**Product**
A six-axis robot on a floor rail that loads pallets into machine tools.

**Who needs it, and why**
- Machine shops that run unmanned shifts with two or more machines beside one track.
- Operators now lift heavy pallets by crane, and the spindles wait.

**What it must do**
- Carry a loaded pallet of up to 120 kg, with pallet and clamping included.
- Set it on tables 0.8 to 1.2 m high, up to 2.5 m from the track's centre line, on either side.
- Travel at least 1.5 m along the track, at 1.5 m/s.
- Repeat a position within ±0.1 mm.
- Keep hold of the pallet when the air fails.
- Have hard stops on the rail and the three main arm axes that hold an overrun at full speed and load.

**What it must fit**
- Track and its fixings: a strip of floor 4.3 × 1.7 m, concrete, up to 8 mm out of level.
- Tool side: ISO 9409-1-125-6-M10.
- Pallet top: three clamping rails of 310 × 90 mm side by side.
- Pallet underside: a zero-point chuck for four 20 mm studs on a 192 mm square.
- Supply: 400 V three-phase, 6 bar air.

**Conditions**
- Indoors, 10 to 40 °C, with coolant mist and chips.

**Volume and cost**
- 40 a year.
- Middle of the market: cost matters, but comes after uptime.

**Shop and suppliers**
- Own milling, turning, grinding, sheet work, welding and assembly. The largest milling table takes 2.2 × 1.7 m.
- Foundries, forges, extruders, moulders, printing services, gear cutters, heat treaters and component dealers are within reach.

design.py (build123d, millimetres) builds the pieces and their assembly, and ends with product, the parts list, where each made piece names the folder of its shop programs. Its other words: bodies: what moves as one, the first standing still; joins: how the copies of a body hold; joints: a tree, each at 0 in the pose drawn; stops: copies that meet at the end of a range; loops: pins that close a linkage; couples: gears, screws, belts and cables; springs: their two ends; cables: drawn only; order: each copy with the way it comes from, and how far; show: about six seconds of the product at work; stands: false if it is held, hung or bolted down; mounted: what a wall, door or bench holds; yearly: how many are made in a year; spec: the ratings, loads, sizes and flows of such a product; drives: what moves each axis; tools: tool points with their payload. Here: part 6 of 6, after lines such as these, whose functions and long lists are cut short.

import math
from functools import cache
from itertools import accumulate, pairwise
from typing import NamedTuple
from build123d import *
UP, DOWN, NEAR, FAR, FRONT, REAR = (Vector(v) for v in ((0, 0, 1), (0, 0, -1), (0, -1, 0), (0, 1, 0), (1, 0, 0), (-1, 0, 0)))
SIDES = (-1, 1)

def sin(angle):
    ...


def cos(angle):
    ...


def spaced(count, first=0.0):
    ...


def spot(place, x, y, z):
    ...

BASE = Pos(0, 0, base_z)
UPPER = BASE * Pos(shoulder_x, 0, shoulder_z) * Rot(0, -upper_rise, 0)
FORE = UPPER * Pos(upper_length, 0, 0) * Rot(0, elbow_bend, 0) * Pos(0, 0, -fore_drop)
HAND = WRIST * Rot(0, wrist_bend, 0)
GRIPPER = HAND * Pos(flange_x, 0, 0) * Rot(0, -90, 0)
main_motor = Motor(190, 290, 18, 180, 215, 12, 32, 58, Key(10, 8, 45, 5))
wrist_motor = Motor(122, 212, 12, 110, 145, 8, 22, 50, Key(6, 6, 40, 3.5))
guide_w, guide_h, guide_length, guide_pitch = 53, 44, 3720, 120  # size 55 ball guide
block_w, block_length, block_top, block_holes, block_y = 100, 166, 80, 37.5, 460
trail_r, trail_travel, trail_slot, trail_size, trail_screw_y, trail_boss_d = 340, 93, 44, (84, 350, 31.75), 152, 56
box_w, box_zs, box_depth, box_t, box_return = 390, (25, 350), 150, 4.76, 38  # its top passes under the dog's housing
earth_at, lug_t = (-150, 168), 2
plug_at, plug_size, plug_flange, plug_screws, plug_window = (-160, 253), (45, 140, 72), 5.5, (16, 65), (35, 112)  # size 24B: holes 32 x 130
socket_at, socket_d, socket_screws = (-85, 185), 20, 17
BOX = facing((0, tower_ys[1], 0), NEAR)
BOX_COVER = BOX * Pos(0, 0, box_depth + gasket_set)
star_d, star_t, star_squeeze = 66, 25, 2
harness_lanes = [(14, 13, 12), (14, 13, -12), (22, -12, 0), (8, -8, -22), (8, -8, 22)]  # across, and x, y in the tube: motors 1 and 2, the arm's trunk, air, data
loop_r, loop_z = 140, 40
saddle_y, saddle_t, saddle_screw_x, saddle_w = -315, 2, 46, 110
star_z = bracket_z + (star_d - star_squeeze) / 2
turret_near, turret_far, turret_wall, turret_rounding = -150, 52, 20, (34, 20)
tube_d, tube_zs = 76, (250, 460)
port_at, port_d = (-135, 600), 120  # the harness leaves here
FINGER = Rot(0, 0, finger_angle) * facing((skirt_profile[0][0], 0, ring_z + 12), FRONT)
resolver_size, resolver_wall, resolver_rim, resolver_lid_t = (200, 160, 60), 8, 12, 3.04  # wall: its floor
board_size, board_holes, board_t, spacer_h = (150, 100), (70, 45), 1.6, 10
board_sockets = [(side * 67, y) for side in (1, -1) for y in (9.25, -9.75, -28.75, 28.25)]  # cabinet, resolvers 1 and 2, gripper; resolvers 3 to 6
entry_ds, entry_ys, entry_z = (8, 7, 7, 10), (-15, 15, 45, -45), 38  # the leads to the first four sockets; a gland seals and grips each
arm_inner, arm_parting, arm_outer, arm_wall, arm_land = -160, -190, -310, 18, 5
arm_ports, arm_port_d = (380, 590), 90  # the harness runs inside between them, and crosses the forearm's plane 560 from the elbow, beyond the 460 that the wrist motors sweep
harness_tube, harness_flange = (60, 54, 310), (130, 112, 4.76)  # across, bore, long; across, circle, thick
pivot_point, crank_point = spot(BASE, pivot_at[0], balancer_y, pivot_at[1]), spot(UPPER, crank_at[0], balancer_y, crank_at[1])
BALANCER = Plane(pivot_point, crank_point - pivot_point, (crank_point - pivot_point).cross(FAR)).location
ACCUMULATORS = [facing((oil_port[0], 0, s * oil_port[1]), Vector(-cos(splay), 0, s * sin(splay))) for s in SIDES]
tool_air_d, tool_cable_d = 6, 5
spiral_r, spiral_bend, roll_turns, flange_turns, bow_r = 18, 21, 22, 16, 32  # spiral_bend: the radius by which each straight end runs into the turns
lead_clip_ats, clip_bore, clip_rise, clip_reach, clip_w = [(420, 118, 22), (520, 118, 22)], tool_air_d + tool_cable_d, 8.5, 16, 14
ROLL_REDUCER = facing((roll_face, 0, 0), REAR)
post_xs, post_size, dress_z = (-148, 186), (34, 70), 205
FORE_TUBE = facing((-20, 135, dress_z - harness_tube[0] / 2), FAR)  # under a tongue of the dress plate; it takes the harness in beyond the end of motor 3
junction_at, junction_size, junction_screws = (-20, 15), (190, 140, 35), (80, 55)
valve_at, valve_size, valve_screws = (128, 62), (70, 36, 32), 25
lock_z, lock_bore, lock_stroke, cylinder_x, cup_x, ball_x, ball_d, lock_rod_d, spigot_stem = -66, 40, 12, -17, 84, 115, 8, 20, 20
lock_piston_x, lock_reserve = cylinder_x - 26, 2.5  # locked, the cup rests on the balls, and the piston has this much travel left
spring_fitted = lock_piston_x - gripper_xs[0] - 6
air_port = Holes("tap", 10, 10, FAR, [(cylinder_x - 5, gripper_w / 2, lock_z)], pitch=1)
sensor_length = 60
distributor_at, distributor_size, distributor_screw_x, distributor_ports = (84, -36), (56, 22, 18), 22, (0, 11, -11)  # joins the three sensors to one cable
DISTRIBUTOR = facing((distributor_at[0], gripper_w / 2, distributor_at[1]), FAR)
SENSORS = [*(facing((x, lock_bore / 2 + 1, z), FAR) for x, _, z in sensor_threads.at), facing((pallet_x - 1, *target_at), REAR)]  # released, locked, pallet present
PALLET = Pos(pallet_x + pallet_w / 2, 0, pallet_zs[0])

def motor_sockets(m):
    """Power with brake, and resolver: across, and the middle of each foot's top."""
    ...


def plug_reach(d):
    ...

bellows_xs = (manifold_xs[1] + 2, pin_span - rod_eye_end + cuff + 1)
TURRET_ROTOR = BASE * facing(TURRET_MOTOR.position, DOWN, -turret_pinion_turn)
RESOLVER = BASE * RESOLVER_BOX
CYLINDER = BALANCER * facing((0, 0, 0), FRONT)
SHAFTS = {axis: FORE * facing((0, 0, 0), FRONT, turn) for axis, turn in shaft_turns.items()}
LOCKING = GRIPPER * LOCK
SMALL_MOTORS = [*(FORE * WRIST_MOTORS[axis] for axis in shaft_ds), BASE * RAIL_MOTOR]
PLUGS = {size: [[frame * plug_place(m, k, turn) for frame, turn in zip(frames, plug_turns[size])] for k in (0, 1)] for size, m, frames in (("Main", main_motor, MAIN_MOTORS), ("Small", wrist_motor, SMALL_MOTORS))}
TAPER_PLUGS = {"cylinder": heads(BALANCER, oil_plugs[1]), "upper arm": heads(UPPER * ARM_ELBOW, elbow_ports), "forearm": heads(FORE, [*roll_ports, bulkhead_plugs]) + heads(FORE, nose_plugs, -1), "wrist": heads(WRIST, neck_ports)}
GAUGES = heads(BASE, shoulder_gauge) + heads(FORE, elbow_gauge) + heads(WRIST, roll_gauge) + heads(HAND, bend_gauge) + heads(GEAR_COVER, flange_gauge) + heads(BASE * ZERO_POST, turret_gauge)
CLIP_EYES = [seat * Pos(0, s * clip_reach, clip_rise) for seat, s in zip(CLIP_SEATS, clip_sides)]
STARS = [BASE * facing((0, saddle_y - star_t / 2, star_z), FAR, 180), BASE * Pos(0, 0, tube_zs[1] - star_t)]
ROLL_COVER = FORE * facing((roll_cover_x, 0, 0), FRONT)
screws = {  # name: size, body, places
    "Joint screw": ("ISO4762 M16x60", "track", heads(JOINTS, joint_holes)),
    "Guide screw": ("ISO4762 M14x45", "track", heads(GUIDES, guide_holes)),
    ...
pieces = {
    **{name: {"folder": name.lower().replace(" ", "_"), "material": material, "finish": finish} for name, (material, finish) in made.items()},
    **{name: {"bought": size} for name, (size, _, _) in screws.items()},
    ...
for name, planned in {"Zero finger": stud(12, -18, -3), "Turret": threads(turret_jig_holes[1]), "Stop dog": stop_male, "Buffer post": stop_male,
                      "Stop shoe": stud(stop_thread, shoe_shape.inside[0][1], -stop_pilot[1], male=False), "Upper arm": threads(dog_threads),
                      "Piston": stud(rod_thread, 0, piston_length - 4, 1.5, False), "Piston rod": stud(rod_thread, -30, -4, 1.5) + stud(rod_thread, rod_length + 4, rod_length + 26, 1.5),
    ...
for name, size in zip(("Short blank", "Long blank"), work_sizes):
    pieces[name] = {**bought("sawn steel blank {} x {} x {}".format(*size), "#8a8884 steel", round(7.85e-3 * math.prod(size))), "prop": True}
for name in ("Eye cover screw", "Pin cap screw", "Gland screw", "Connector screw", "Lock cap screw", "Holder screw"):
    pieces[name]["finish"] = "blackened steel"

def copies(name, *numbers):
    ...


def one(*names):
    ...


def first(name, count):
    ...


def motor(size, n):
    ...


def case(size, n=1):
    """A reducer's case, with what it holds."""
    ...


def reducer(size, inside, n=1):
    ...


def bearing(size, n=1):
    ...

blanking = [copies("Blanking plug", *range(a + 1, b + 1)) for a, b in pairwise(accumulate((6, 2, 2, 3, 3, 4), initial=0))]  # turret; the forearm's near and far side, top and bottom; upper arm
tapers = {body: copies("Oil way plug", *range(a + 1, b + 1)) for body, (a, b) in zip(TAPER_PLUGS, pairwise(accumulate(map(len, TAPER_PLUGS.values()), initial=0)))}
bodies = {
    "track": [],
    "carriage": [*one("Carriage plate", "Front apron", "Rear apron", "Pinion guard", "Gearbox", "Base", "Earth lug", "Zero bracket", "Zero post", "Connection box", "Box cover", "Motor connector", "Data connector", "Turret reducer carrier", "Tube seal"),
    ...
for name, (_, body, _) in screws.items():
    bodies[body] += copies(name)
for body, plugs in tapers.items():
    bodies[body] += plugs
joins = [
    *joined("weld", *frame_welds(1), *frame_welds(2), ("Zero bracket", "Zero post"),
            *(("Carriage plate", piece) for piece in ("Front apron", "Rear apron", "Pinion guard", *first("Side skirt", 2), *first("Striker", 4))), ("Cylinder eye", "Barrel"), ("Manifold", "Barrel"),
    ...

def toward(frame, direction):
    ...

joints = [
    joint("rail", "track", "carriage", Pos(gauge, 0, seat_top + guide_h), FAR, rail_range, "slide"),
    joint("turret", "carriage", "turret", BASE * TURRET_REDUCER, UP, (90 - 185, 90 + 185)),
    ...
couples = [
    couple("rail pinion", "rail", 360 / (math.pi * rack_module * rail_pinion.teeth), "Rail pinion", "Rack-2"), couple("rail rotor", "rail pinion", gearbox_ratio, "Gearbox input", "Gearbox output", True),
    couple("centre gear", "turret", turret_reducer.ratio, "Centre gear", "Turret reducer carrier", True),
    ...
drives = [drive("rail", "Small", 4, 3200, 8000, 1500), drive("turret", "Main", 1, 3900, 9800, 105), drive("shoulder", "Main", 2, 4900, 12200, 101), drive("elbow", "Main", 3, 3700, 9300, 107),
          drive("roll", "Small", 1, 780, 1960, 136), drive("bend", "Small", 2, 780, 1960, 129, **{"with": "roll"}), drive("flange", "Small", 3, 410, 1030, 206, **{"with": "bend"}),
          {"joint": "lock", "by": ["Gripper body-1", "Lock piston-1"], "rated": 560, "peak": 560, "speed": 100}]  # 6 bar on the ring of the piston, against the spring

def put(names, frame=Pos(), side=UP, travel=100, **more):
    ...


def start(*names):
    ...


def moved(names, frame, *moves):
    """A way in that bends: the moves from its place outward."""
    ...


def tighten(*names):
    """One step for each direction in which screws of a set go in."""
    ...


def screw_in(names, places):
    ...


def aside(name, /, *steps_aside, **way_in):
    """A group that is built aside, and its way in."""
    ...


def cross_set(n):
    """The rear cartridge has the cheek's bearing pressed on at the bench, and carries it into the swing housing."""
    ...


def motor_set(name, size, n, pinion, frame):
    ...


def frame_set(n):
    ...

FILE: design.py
guide_screws = {covered: [name for name, place in zip(copies("Guide screw"), screws["Guide screw"][2]) if (abs(abs(place.position.Y) - block_y) < guide_pitch) == covered]
                for covered in (False, True)}  # the blocks are pushed aside for the screws under them
track_order = [
    start(*first("Floor plate", 8)), put(first("Anchor", 8), travel=30),
    *frame_set(1), *frame_set(2), put(first("Joint shim", 2), side=FRONT, travel=210), *tighten("Joint screw"),
    put(first("Joint nut", 4), side=NEAR, travel=25), put(copies("Joint nut", 5, 6, 7, 8), side=FAR, travel=25),
    put(first("Anchor nut", 8), travel=45), *(put(rack, travel=40) for rack in first("Rack", 3)), *tighten("Rack screw"), put(first("Rack pin", 6), travel=45),
    put(first("Trough wall", 2)), *tighten("Trough screw", "Trough stud"), put("Trough nut", side=FRONT, travel=35),
    *(step for n in (1, 2) for step in aside(f"guide {n}", start(f"Guide rail-{n}"), put(f"Guide block-{2 * n - 1}", side=NEAR, travel=1100), put(f"Guide block-{2 * n}", side=FAR, travel=2000), travel=150)),
    put(guide_screws[False], travel=50), put(guide_screws[True], travel=50, aside={block: list(FAR * 2 * guide_pitch) for block in first("Guide block", 4)}),
    {"put": first("Guide strip", 2), "in_place": "threaded"}, put(first("Rail buffer", 2), side=FAR, travel=25), put(copies("Rail buffer", 3, 4), side=NEAR, travel=25),  # the strips slide under the blocks and clip on
    *aside("carriage", start("Carriage plate"), put(["Front apron", "Rear apron", "Pinion guard", *first("Side skirt", 2)], side=DOWN, travel=20),
           put(first("Striker", 4), side=FAR, travel=20), put(["Foot pin", "Sword pin"], travel=30), travel=250),
    put("Rail gauge", travel=110),
    *tighten("Block screw"), put(first("Corner cover", 4), travel=10), *tighten("Corner screw"),
    *aside("rail drive", start("Gearbox", "Gearbox output", "Gearbox input"), put("Rail pinion", side=DOWN, travel=70), put("Pinion washer", side=DOWN, travel=10), *tighten("Pinion screw"),
           put(motor("Small", 4), side=REAR, travel=60), *tighten("Rail motor screw"), travel=200),
    *tighten("Jack screw", "Gearbox screw"), put("Jack nut", side=FRONT, travel=15)]
arm_order = [
    *aside("column", start("Turret"), put("Cable tube", side=DOWN, travel=120),
           *aside("dog", start("Dog housing"), put("Turret dog", travel=80), put(first("Crush block", 2), travel=30), side=DOWN, travel=20), *tighten("Dog screw"),
           put(reducer("Turret", "Centre gear"), side=DOWN, travel=200), put("Tube seal", side=DOWN, travel=60), *tighten("Turret case screw"),
           *aside("base", start("Base"), *aside("zero bracket", start("Zero bracket"), put("Zero post", travel=10), travel=20), *tighten("Bracket screw"), put("Oil plug-5", side=DOWN, travel=20),
                  *aside("trailing stop", start("Stop guide"), put("Stop shoe", side=DOWN, travel=40), put("Buffer post-5", travel=40), put("Arm buffer-5", travel=35), travel=20), *tighten("Stop guide screw"), side=DOWN),
           *tighten("Base screw"), travel=60),
    put(first("Foot washer", 8), travel=10), *tighten("Foot bolt"),
    put("Zero finger", BASE * FINGER, travel=25), put("Oil plug-4", travel=20), put("Turret grommet", side=FAR, travel=30), put(blanking[0], side=NEAR, travel=12),
    *motor_set("turret motor", "Main", 1, "Turret pinion", TURRET_ROTOR), *tighten("Turret motor screw"),
    put([*first("Buffer post", 2), "Pivot pin"], side=NEAR), put(first("Arm buffer", 2), side=NEAR, travel=35), put(first("Oil plug", 2), side=FAR, travel=20),
    *aside("upper arm", start("Upper arm"), put([*first("Stop dog", 2), *blanking[5]], side=FAR, travel=35), put("Arm grommet", side=FAR, travel=30), put(reducer("Shoulder", "Shoulder input"), side=FAR),
           put([*case("Elbow"), "Elbow reducer carrier"], side=FAR), *tighten("Shoulder case screw", "Elbow case screw"), *screw_in(tapers["upper arm"], TAPER_PLUGS["upper arm"]), side=NEAR, travel=320),
    *tighten("Shoulder carrier screw"), put(motor("Main", 2), side=FAR, travel=70), *tighten("Shoulder motor screw"),
    *aside("forearm", start("Forearm"), put(copies("Buffer post", 3, 4), side=NEAR, travel=35), put(copies("Arm buffer", 3, 4), side=NEAR, travel=35),
           *(put(plugs, FORE, out, 15) for plugs, out in zip(blanking[1:], (NEAR, FAR, UP, DOWN))), *screw_in(tapers["forearm"], TAPER_PLUGS["forearm"]), put(["Plate pin", "Plate sword pin"], FORE, REAR, 20),
           *aside("roll cover", start("Roll cover"), put("Roll seal", ROLL_COVER, UP, 25), frame=ROLL_COVER, travel=70), side=FAR, travel=260),
    *aside("elbow disc", start("Elbow disc"), put("Elbow seal", side=FAR, travel=10), side=FAR, travel=220), *tighten("Elbow carrier screw"),
    put("Elbow input", side=FAR, travel=350), put(motor("Main", 3), side=FAR, travel=70), *tighten("Elbow motor screw"),
    *aside("harness tube", start("Harness flange"), put("Harness tube", side=FAR, travel=10), side=FAR, travel=10), *tighten("Harness screw"),
    *aside("balancer", start("Barrel"), put("Cylinder eye", CYLINDER, DOWN, 10), put("Manifold", CYLINDER, UP, 30), put("Burst disc", BALANCER, DOWN, 10), put(tapers["cylinder"], BALANCER, UP, 10),
           put(["Pressure gauge", "Test coupling"], side=FAR, travel=12), put(bearing("Pivot"), side=NEAR, travel=50), put("Grease nipple", BALANCER, DOWN, 10),
           *aside("piston", start("Piston rod"),
                  *aside("gland", start("Gland"), put("Bore seal", CYLINDER, DOWN, 35), put("Rod guide", CYLINDER, DOWN, 30), put("Rod seal", CYLINDER, DOWN, 15),
                         put(["Rod guide-2", "Rod wiper"], CYLINDER, UP, 30), frame=CYLINDER, side=DOWN, travel=200),
                  put("Piston O-ring", CYLINDER, DOWN, 35), put("Piston", CYLINDER, DOWN, 40), put(["Piston seal", "Piston guide"], CYLINDER, DOWN, 30), frame=CYLINDER, travel=200), *tighten("Gland screw"),
           *aside("bellows", start("Bellows"), put("Gland clip", CYLINDER, DOWN, 12), put("Bellows clip", CYLINDER, UP, 12), frame=CYLINDER, travel=250),
           *aside("rod eye", start("Rod eye"), put(bearing("Crank"), side=NEAR, travel=40), put("Crank circlip", side=NEAR, travel=10), put("Crank spacer", side=FAR, travel=10),
                  put("Grease nipple-2", BALANCER, DOWN, 10), frame=CYLINDER, travel=30),
           *(put(f"Accumulator-{n}", BALANCER * place, UP, 15) for n, place in enumerate(ACCUMULATORS, 1)),
           side=NEAR, travel=150, turn={"at": list(pivot_point), "axis": list(NEAR), "angle": 14}),
    put("Crank pin", side=NEAR, travel=130), *tighten("Crank screw"), put("Pin cap", side=NEAR, travel=10), put("Pivot washer", side=NEAR, travel=30), *tighten("Pin cap screw", "Pivot screw"),
    put("Eye cover", side=NEAR, travel=30), *tighten("Eye cover screw")]
wrist_order = [
    *aside("wrist", start("Wrist body"), put(tapers["wrist"], side=FAR, travel=12), put("Gauge cartridge-3", FORE, FRONT, 28),
           *aside("shaft set", start("Bend shaft"), put("Steady bush", FORE, FRONT, 580), put("Small needle bearing", FORE, REAR, 15), put("Small needle bearing-2", FORE, FRONT, 15),
                  put("Bend circlip-2", FORE, FRONT, 240),
                  *aside("quill", start("Quill"), put(bearing("Quill"), FORE, REAR, 15), put(bearing("Quill", 2), FORE, FRONT, 15), frame=FORE, side=FRONT, travel=240),
                  put("Tube key-4", SHAFTS[5], FRONT, 30), put("Large mitre gear", FORE, FRONT, 30), put("Flange shaft", FORE, FRONT, 1200),
                  put("Thrust washer-2", FORE, REAR, 30), put("Flange circlip", FORE, REAR, 30), put("Thrust washer", FORE, FRONT, 25), put("Small key-2", SHAFTS[6], FRONT, 4),
                  put("Small mitre gear", FORE, FRONT, 20), frame=FORE, side=REAR, travel=260),
           *aside("swing housing", start("Swing housing"), put("Cheek seal", side=FAR, travel=40), put("Idler pin", side=FAR, travel=25),
                  put("Oil plug-3", side=NEAR, travel=20), frame=HAND, side=FRONT, travel=200),
           *aside("bend reducer", start(*reducer("Wrist", "Bend input", 2)), put("Large mitre gear-2", side=FAR, travel=30), side=NEAR), *tighten("Bend carrier screw", "Bend case screw"),
           *cross_set(1), *cross_set(2), put(first("Transfer gear", 2), side=FAR, travel=20),
           *aside("idler", start("Idler gear"), put(bearing("Idler"), side=NEAR, travel=15), side=FAR, travel=20), put("Gear cover", side=FAR, travel=20), *tighten("Gear cover screw"),
           put("Wrist cap", side=NEAR, travel=45), *tighten("Cap set screw"),
           *aside("flange reducer", start(*case("Flange"), "Flange reducer carrier"), *aside("flange input", start("Flange input"), put("Small mitre gear-4", HAND, REAR, 20), frame=HAND, side=REAR, travel=70),
                  frame=HAND, side=FRONT), *tighten("Flange case screw"),
           put("Tool flange", side=DOWN, travel=20), *tighten("Tool flange screw"),
           *aside("roll reducer", start(*reducer("Wrist", "Roll input")),
                  *aside("roll shaft", start("Roll shaft"), put("Large needle bearing", FORE, REAR, 15), put("Large needle bearing-2", FORE, FRONT, 15), put("Tube key-2", SHAFTS[4], FRONT, 10),
                         frame=FORE, side=REAR, travel=40), frame=FORE, side=REAR, travel=950),
           *tighten("Roll carrier screw"), frame=FORE, side=FRONT, travel=900),
    *(moved(screw, FORE * ROLL_REDUCER * Rot(0, 0, a), DOWN * 40, FRONT * 60) for screw, a in zip(copies("Roll case screw"), spaced(12, 15))), put("Nose shell", side=NEAR, travel=130), put("Nose shell-2", side=FAR, travel=130), *tighten("Shell screw"),
    put("Bulkhead seal", FORE, REAR), put("Roll circlip", FORE, REAR), put(bearing("Roll"), FORE, REAR), put("Bearing retainer", FORE, REAR), *tighten("Retainer screw"),
    *(step for axis, name, key in ((4, "Roll", "Tube key-1"), (5, "Bend", "Tube key-3"), (6, "Flange", "Small key-1"))
      for step in (*[put(f"{name} circlip", FORE, REAR, 70)] * (axis == 5), moved(key, SHAFTS[axis], FRONT * 5, DOWN * 70), put(f"{name} gear", FORE, REAR, 70))),
    put(bearing("Small"), FORE, REAR, 12), *aside("motor plate", start("Motor plate"), put(copies("Oil plug", 6, 7), FORE, REAR, 15), frame=FORE, side=REAR, travel=20), *tighten("Motor plate screw"),
    *(step for n, name in enumerate(("Roll", "Bend", "Flange"), 1) for step in motor_set(f"{name.lower()} motor", "Small", n, f"{name} pinion", SMALL_MOTORS[n - 1])), *tighten("Wrist motor screw"),
    put("Motor guard", FORE, DOWN), *tighten("Guard screw")]
ball_ways = {ball: Vector(cos(a), sin(a), 0) for ball, a in zip(first("Lock ball", 4), spaced(4))}
outfit_order = [
    *screw_in(copies("Gauge cartridge", 1, 2, 4, 5, 6), GAUGES[:2] + GAUGES[3:]), put("Neck post", side=FAR, travel=15),
    put(first("Lead clip", 4), side=FAR, travel=10), *tighten("Lead clip screw", "Neck clip screw", "Hand clip screw"),
    *aside("dress plate", start("Dress plate"), put(["Harness tube-2", "Junction box", "Lock valve"], FORE, DOWN), *tighten("Hanger screw"), frame=FORE), put(first("Hose holder", 2), FORE, travel=20), *tighten("Dress screw", "Holder screw"),
    put(first("Tube bush", 2), side=FAR, travel=15),
    put("Resolver box", side=FAR, travel=20), *tighten("Resolver box screw"), put(["Data gland", "Trunk gland", *first("Lead gland", 2)], RESOLVER, FRONT, 15), put(first("Board spacer", 4), side=FAR, travel=70), put("Resolver board", side=FAR, travel=50),
    *tighten("Board screw"), put("Resolver gasket", side=FAR, travel=10), put("Resolver lid", side=FAR, travel=10), *tighten("Resolver lid screw"),
    *aside("box", start("Connection box"), put("Box side", side=REAR, travel=10), put("Box side-2", side=FRONT, travel=10), moved("Harness bracket", BASE, UP * 50, FAR * 30),
           put("Cable star", travel=20), put("Saddle clip", travel=70), *tighten("Saddle screw, thread lock"), side=NEAR, travel=150), *tighten("Box screw"), put("Earth lug", side=NEAR, travel=10), *tighten("Earth screw"),
    moved("Cable star-2", BASE, UP * (star_t + 2), NEAR * 20, (port_at[0], 0, port_at[1] - tube_zs[1] - star_t / 2), FAR * 130),  # through the turret's port
    put("Box gasket", side=NEAR, travel=10), put("Box cover", side=NEAR, travel=10), put(["Motor connector", "Data connector"], side=NEAR, travel=20), *tighten("Box cover screw", "Connector screw"),
    *aside("gripper", start("Gripper body"), put("Tool pin", travel=20),
           *aside("lock piston", start("Lock piston"), put("Lock piston seal", LOCKING, DOWN, 15), put("Lock rod seal", LOCKING, UP, 80), side=REAR, travel=250),
           put("Lock spring", side=REAR, travel=110), put("Lock cap", side=REAR, travel=10), *tighten("Lock cap screw"),
           put("Lock cup", side=FRONT, travel=60), put("Coupling pin", side=FRONT, travel=15),
           *aside("coupling", start("Coupling plate"), put("Ball cage", side=REAR, travel=40), put(first("Guide pin", 2), side=FRONT, travel=40),
                  *(put(ball, LOCKING, out, 10) for ball, out in ball_ways.items()), side=FRONT, travel=40), *tighten("Coupling screw"),
           put(["Air fitting", *first("Proximity sensor", 2)], side=FAR, travel=70), put("Proximity sensor-3", side=FRONT, travel=65),
           put(first("Sensor nut", 2), side=FAR, travel=25), put("Sensor nut-3", side=REAR, travel=32),
           put(["Gripper post", "Sensor distributor"], side=FAR, travel=15), *tighten("Distributor screw"), put("Lead clip-5", side=FAR, travel=10), *tighten("Gripper clip screw"), side=DOWN, travel=20),
    *tighten("Gripper screw"),
    *aside("pallet", start("Pallet"), put(["Pallet spigot", "Sensor target", "Guide bush", "Slotted bush"], side=REAR, travel=55), put(first("Chuck stud", 4), side=DOWN, travel=20),
           put([*first("Double vise", 1), *first("Jaw bolt", 3)]), put(["Double vise-2", *copies("Jaw bolt", 4, 5, 6)]), put("Single vise"),
           *tighten("Vise screw"), put([*first("Short blank", 4), "Long blank"], travel=30), side=FRONT, travel=80,
           aside={**{name: list(REAR * lock_stroke) for name in bodies["lock"]}, **{ball: toward(LOCKING, out * 3) for ball, out in ball_ways.items()}})]


def cable(d, finish, *runs):
    """A cable through runs of (body, frame, points)."""
    path = [(body, spot(frame, *p)) for body, frame, *points in runs for p in points]
    legs = [(b - a) / (b - a).length ** 2 for (_, a), (_, b) in zip(path, path[1:])]  # the shorter leg sets the direction
    return {"d": d, "finish": finish, "through": [[body, list(p), list((u + v).normalized())] for (body, p), u, v in zip(path, [legs[0], *legs], [*legs, legs[-1]])]}


def backward(run):
    return *run[:2], *run[:1:-1]


def plugged(body, size, n, k, straight=25):
    """The last of a lead, into the power (0) or resolver (1) plug of the nth motor of a size."""
    d = motor_sockets(main_motor if size == "Main" else wrist_motor)[k][0]
    return body, PLUGS[size][k][n - 1], *((plug_reach(d) + x, 0, d / 2 + 4) for x in (straight, 0))


def from_plug(x, z, y=0):
    """From the back of the motor connector into the base; x and z: where it passes the tower."""
    return "carriage", BASE, (plug_at[0], plug_back, plug_at[1] + y), (plug_at[0] + 15, -520, plug_at[1] + y - 10), (x - 25, -460, z + 20), (x, -380, z)


def to_the_saddle(x, y, z, lane):
    """From the back of a connector, in one sweep through the tower's opening, to a lane of the lower star."""
    end = spot(BASE.inverse() * STARS[0], *harness_lanes[lane][1:], 0)
    return "carriage", BASE, *((x + (end.X - x) * sin(a / 2) ** 2, y + (end.Y - y) * a / 180, z + (end.Z - z) * sin(a / 2) ** 2) for a in range(0, 180, 20))


def up_the_tube(lane):
    """From the lower star round the base in a loop, and up the tube to the upper star."""
    (_, x, y), start = harness_lanes[lane], saddle_y + star_t / 2
    run = loop_r - start
    level = [(loop_r * (cos(a) - 1), start + run * a / 180, star_z + (loop_z - star_z) * sin(a / 2) ** 2, math.degrees(math.atan2(math.pi * loop_r * sin(a), run))) for a in range(20, 180, 20)]
    level += [(-loop_r * (1 + cos(a)), loop_r * (1 + sin(a)), loop_z, -a) for a in range(0, 180, 30)]  # the bundle's middle, and its heading
    rising = [(x, loop_r - (loop_r - y) * sin(a), loop_z + loop_r - (loop_r - y) * cos(a)) for a in range(0, 91, 30)] + [(x, y, loop_z + loop_r + 20)]
    gripped = [(x, y, z) for z in (0, 4, star_t - 4, star_t)]
    return ("carriage", STARS[0], *gripped), ("carriage", BASE, *((u - x * cos(heading), v - x * sin(heading), z + y) for u, v, z, heading in level), *rising), ("turret", STARS[1], *gripped)


def out_of_port(x, z):
    return "turret", BASE, (port_at[0] / 3 + x, -35, 550 + z), (port_at[0] + x + 12, -5, port_at[1] + z), (port_at[0] + x, turret_far + 25, port_at[1] + z)


def up_the_arm(x, z):
    """Round motors 1 and 2 in a loop, inside the upper arm, out through its tube, and in an arch over motor 3 into the forearm's; x, z: its place in the bundle."""
    inner, middle, length = arm_inner - arm_land, (arm_inner + arm_outer) / 2 - 8, harness_tube[2]
    (port, tube), (fore_x, fore_y, fore_z), along_tube = arm_ports, FORE_TUBE.position, (0, 15, length - 15, length)
    return (("turret", BASE, (-150, 230, 605 + z), (-70, 420, 580 + z), (90, 490, 700 + z)),
            ("upper arm", UPPER, (320, 310, z - 80), (port, 100, z), (port, inner + 40, z), (port, inner, z), (port + 35, middle + 8, z), ((port + tube) / 2, middle - 8, z),
             (tube - 35, middle + 8, z), *((tube + x, inner + y, z) for y in along_tube), (tube + 10 + x, 480, z), (720, 760, 20 + z), (960, 800, 50 + z)),
            ("forearm", FORE, (fore_x - 30 + z, 700, fore_z - 20 + x), *((fore_x + z, fore_y + y, fore_z + x) for y in along_tube[::-1])))


def to_junction(x, z):
    return "forearm", FORE, (FORE_TUBE.position.X + z, junction_ys[1], FORE_TUBE.position.Z + x)


def down_to_socket(n):
    """The board lies with the sockets of the thick leads away from the entry."""
    (x, y), z, bend = board_sockets[n], resolver_wall + spacer_h + board_t + 1, 29 if n < 4 else 14
    return (bend + 3 - x, -y, z + bend), (bend - x, -y, z + bend), (-x, -y, z + 0.5), (-x, -y, z)


def into_resolver_box(socket):
    return "turret", RESOLVER, *((resolver_size[0] / 2 + x, entry_ys[socket], entry_z) for x in (30, 20, -resolver_rim, -2 * resolver_rim)), *down_to_socket(socket)


def through_clip(body, n, lane):
    return body, CLIP_EYES[n], *((s * clip_w / 2, lane, 0) for s in SIDES)


def spiral(body, n, turns, lane):
    """From one clip to the next: a quarter bend, the turns, and a quarter bend."""
    span, aside_by, _ = (CLIP_EYES[n].inverse() * CLIP_EYES[n + 1]).position
    side, x0, x1 = math.copysign(1, aside_by), clip_w / 2, span - clip_w / 2
    r0, r1 = spiral_bend - side * lane, spiral_bend + side * lane
    pitch = (x1 - x0 - 2 * spiral_bend) / turns
    points = [*((x0 + r0 * sin(a), spiral_bend - r0 * cos(a), 0) for a in (30, 60)),
              *((x0 + r0 + pitch * a / 360, spiral_bend + spiral_r * sin(a), spiral_r * (1 - cos(a))) for a in range(0, 360 * turns + 1, 45)),
              *((x1 - r1 * cos(a), spiral_bend + r1 * sin(a), 0) for a in (30, 60))]
    return body, CLIP_EYES[n], *((x, side * y, z) for x, y, z in points)


def bow(lane):
    """From the neck's clip to the hand's: a quarter bend outward from each, and a half turn that joins them."""
    crest = CLIP_EYES[2].position.Y + bow_r
    out, back = ([spot(eye, s * (clip_w / 2 + r * sin(a)), lane, r * (1 - cos(a))) for a in (30, 60, 90)] for eye, s in ((CLIP_EYES[2], 1), (CLIP_EYES[3], -1)) for r in [crest - eye.position.Y])
    half = (back[-1] - out[-1]) / 2
    return ("wrist", Pos(), *out, *(out[-1] + half * (1 - cos(a)) + FAR * half.length * sin(a) for a in range(30, 180, 30))), ("hand", Pos(), *back[::-1])


def over_the_wrist(lane):
    """Down the forearm's far side, and from clip to clip to the gripper; lane: its place in the twin lead."""
    return (("forearm", FORE, (250, 150 + 2 * lane, 70)), through_clip("forearm", 0, lane), through_clip("forearm", 1, lane), spiral("forearm", 1, roll_turns, lane), through_clip("wrist", 2, lane),
            *bow(lane), through_clip("hand", 3, lane), spiral("hand", 3, flange_turns, lane), through_clip("gripper", 4, lane))


def to_sensor(k):
    """From a port of the distributor, in an arch to its sensor."""
    port, tail = spot(DISTRIBUTOR, distributor_ports[k], 0, distributor_size[2]), tool_leads[k]
    half = (tail[0] - port - FAR * 8) / 2
    return "gripper", GRIPPER, port, *(port + FAR * 8 + half * (1 - cos(a)) + FAR * half.length * sin(a) for a in range(0, 180, 30)), *tail


POWER, SIGNAL, AIR, EARTH = "#26272a rubber", "#303a33 rubber", "#2b3440 rubber", "#7fa322 rubber"
junction_z, junction_rear = dress_z - junction_size[2] / 2, junction_at[0] - junction_size[0] / 2
junction_ys = [junction_at[1] + s * junction_size[1] / 2 for s in SIDES]
plug_back, socket_back = (BOX_COVER.position.Y + deep - box_t for deep in (14, 12))
across_axis_1 = lambda lane, z: (to_the_saddle(plug_at[0], plug_back, plug_at[1] + z, lane), *up_the_tube(lane))
data_socket = lambda x: ("carriage", BASE, (socket_at[0] + x, socket_back, socket_at[1]), (socket_at[0] + x + 5, -510, socket_at[1] - 4), (-10 + 4 * x, -400, 150))
to_rail_motor = lambda lane: ("carriage", BASE, (120 + lane, -120, 90), (215 + lane, 120, 150), (315 + lane, 240, 156), (340, 450, 150 - lane))
tool_leads = [[spot(sensor, 0, 0, sensor_length + z) for z in (30, 0)] for sensor in SENSORS[:2]] + [[spot(SENSORS[2], 0, 0, sensor_length) + Vector(step) for step in ((-20, 35, 0), (-20, 20, 0), (-14, 6, 0), (0, 0, 0))]]
# The cabinet's seven drives, fuses, safety relays and 24 V supply lie beyond the two connectors on the base; an emergency stop there cuts the drives and sets the brakes.
# 400 V from the drives, with earth, by the motor connector: motors 1 and 2 (21 A at stall, 42 A peak) and the rail motor (9 A, 22 A peak) by a lead each;
#   motors 3 to 6 by the arm's trunk, the junction box and a lead each. Each lead earths its motor, and a wire earths box and base at a screw of its own.
# 24 V 8 A from the brake outputs: a pair in each motor's lead (1.2 A a main brake, 0.7 A a small one).
# 24 V 1 A by the data connector: the resolver board, which has a fuse of its own and excites and reads resolvers 1 and 2 by a lead each, and 3 to 6 by the signal trunk;
#   the lock valve and the three sensors (locked, released, pallet present) by the same trunk, the sensors on by a cable of 5 x 0.25 mm2 and the gripper's distributor. The rail's resolver goes straight to the data connector.
# Air, 6 bar, by the motor connector's air module: to the lock valve, and on to the gripper by a tube of 6 x 4.
# The leads that cross axis 1 are robot cable and hose with polyurethane jackets, rated for a twist of 180 degrees a metre each way.
# Between its two tubes the harness arches 1.5 m in a corrugated conduit, over a span of 510 to 760.
# Ties bind the harness, but for its loop in the base; they are not drawn
cables = [
    cable(5, EARTH, ("carriage", BASE, (plug_at[0], plug_back, plug_at[1] + 48), (plug_at[0] - 12, -520, plug_at[1] + 50), (earth_at[0] - 14, -465, plug_at[1] + 30),
                     (earth_at[0], -447, earth_at[1] + 62), spot(BOX, earth_at[0], earth_at[1] + 38, box_t + 4), spot(BOX, earth_at[0], earth_at[1] + 24, box_t + 3.5))),
    cable(14, POWER, *across_axis_1(0, 30), out_of_port(-5, 32), ("turret", BASE, (-175, 120, 690), (-160, 165, 755)), plugged("turret", "Main", 1, 0, 45)),
    cable(14, POWER, *across_axis_1(1, -14), out_of_port(10, -28), ("turret", BASE, (-150, 170, 540), (-110, 300, 520), (100, 350, 520), (290, 385, 545)), plugged("turret", "Main", 2, 0, 35)),
    cable(22, POWER, *across_axis_1(2, 8), out_of_port(-10, 0), *up_the_arm(9, 0), to_junction(9, 0)),
    cable(8, AIR, *across_axis_1(3, -45), out_of_port(-10, -20), *up_the_arm(3, 17),
          ("forearm", FORE, (26, 108, 183), (valve_at[0] - 42, 110, junction_z), *((valve_at[0] - 15, valve_at[1] + valve_size[1] / 2 + y, junction_z) for y in (3, 0)))),
    cable(8, SIGNAL, to_the_saddle(socket_at[0] - 4, socket_back, socket_at[1], 4), *up_the_tube(4), out_of_port(-40, 10), ("turret", BASE, (-180, 112, 602), (-208, 112, 578)), into_resolver_box(0)),
    cable(7, SIGNAL, backward(plugged("turret", "Main", 1, 1)), ("turret", BASE, (-125, 140, 735), (-160, 150, 670), (-178, 132, 580)), into_resolver_box(1)),
    cable(7, SIGNAL, backward(plugged("turret", "Main", 2, 1)), ("turret", BASE, (300, 405, 540), (100, 375, 505), (-120, 315, 500), (-165, 190, 520), (-178, 110, 522)), into_resolver_box(2)),

    cable(10, SIGNAL, backward(into_resolver_box(3)), ("turret", BASE, (-215, 125, 612)), *up_the_arm(5, -17), to_junction(5, -17)),
    *(cable(4, SIGNAL, ("turret", RESOLVER, (resolver_size[0] / 2 - resolver_rim, entry_ys[3], entry_z), *down_to_socket(n)[2:])) for n in range(4, 8)),  # the trunk's tails
    cable(11, POWER, from_plug(20, 150, -30), to_rail_motor(0), plugged("carriage", "Small", 4, 0, 45)),
    cable(7, SIGNAL, data_socket(4), to_rail_motor(18), plugged("carriage", "Small", 4, 1, 45)),
    *(cable(d, finish, ("forearm", FORE, (x, junction_ys[1], junction_z), (x - 2, 100 + 20 * k, junction_z), (-112 + 12 * k, 172 + 60 * k, 178 + 8 * k)), plugged("forearm", "Main", 3, k, 6))
      for k, (d, finish, x) in enumerate(((14, POWER, -85), (7, SIGNAL, -66)))),
    *(cable(d, finish, ("forearm", FORE, (x, junction_ys[1], junction_z - 8), (x - 18, 125 - 8 * k, junction_z - 12), (-230, 150, 120 + 15 * k), (-330 - 30 * k, 150, 10), (-385 - 20 * k, 90, -60 - 30 * k)),
            plugged("forearm", "Small", 1, k, 20)) for k, (d, finish, x) in enumerate(((9, POWER, -100), (7, SIGNAL, -110)))),
    *(cable(d, finish, ("forearm", FORE, (junction_rear, y, junction_z), (junction_rear - 15, y, junction_z)), plugged("forearm", "Small", n, k, 12))
      for n, ys in ((2, (-40, -49)), (3, (75, 48))) for k, (d, finish, y) in enumerate(zip((9, 7), (POWER, SIGNAL), ys))),
    cable(5, SIGNAL, ("forearm", FORE, (junction_at[0] + junction_size[0] / 2, valve_at[1], junction_z), (valve_at[0] - valve_size[0] / 2, valve_at[1], junction_z))),
    cable(tool_air_d, AIR, ("forearm", FORE, (valve_at[0] + 15, valve_at[1] + valve_size[1] / 2, junction_z), (valve_at[0] + 25, 125, junction_z - 10)), *over_the_wrist(tool_cable_d / 2),
          ("gripper", GRIPPER, (14, 120, -45), (8, 128, -62), (-8, 131, -68), *(Vector(air_port.at[0]) + step for step in ((3, 35, 0), (0, 21, 0), (0, 18, 0))))),
    cable(tool_cable_d, SIGNAL, ("forearm", FORE, (56, junction_ys[1], junction_z), (81, 140, junction_z - 15)), *over_the_wrist(-tool_air_d / 2),
          ("gripper", GRIPPER, (30, 110, -42)), ("gripper", GRIPPER * DISTRIBUTOR, (-distributor_size[0] / 2, 5, distributor_size[2] / 2))),
    *(cable(4, SIGNAL, to_sensor(k)) for k in range(3)),
]

product = {
    "name": "Rail-mounted six-axis pallet handling robot",
    "yearly": 40,
    "pieces": pieces, "bodies": bodies, "joins": joins, "joints": joints, "couples": couples, "drives": drives,
    "cables": cables,
    "stops": [{"joint": "lock", "at": 0, "between": one("Lock cup", "Lock ball")}, {"joint": "lock", "at": lock_stroke, "between": one("Lock cup", "Gripper body")},
              *({"joint": "trailing stop", "at": s * trail_travel, "between": one("Stop shoe", "Stop guide")} for s in SIDES)],
    "loops": [{"between": ["piston", "upper arm"], "at": list(crank_point), "axis": list(FAR)}],
    "springs": [{"copy": "Lock spring-1", "from": ["gripper", list(spot(LOCKING, 0, 0, lock_piston_x - spring_fitted))], "to": ["lock", list(spot(LOCKING, 0, 0, lock_piston_x))]},
                {"copy": "Bellows-1", "from": ["cylinder", list(spot(CYLINDER, 0, 0, bellows_xs[0]))], "to": ["piston", list(spot(CYLINDER, 0, 0, bellows_xs[1]))]}],  # the bellows only stretches, and gives no force
    "tools": [{"on": "Gripper body-1", "at": list((GRIPPER * PALLET).position), "payload_kg": 120}],  # with the pallet and its vises, which weigh 55 kg and are listed as part of the gripper; 120 kg ask 390 N m of the flange
    "order": [*track_order, *arm_order, *wrist_order, *outfit_order],
    "show": [{"move": {"shoulder": -35, "elbow": 5, "bend": 30}, "seconds": 1.2}, {"move": {"rail": 900, "turret": 100, "flange": 45}, "seconds": 1.6},
             {"move": {"shoulder": -25, "elbow": -25, "bend": 50, "roll": 20, "flange": 0}, "seconds": 1}, {"move": {"roll": 0, "rail": -300, "turret": 0}, "seconds": 1.6},
             {"move": {"shoulder": 0, "elbow": 0, "bend": 0, "rail": 0}, "seconds": 1.2}, {"move": {"lock": lock_stroke}, "seconds": 0.3}, {"move": {"lock": 0}, "seconds": 0.3}],
    "stands": False, "mounted": first("Floor plate", 8),
    "spec": {"grams": 2500e3, "volts": 400},  # an estimate: arm 1070 kg, track 950, carriage 400, gripper and pallet 80
}
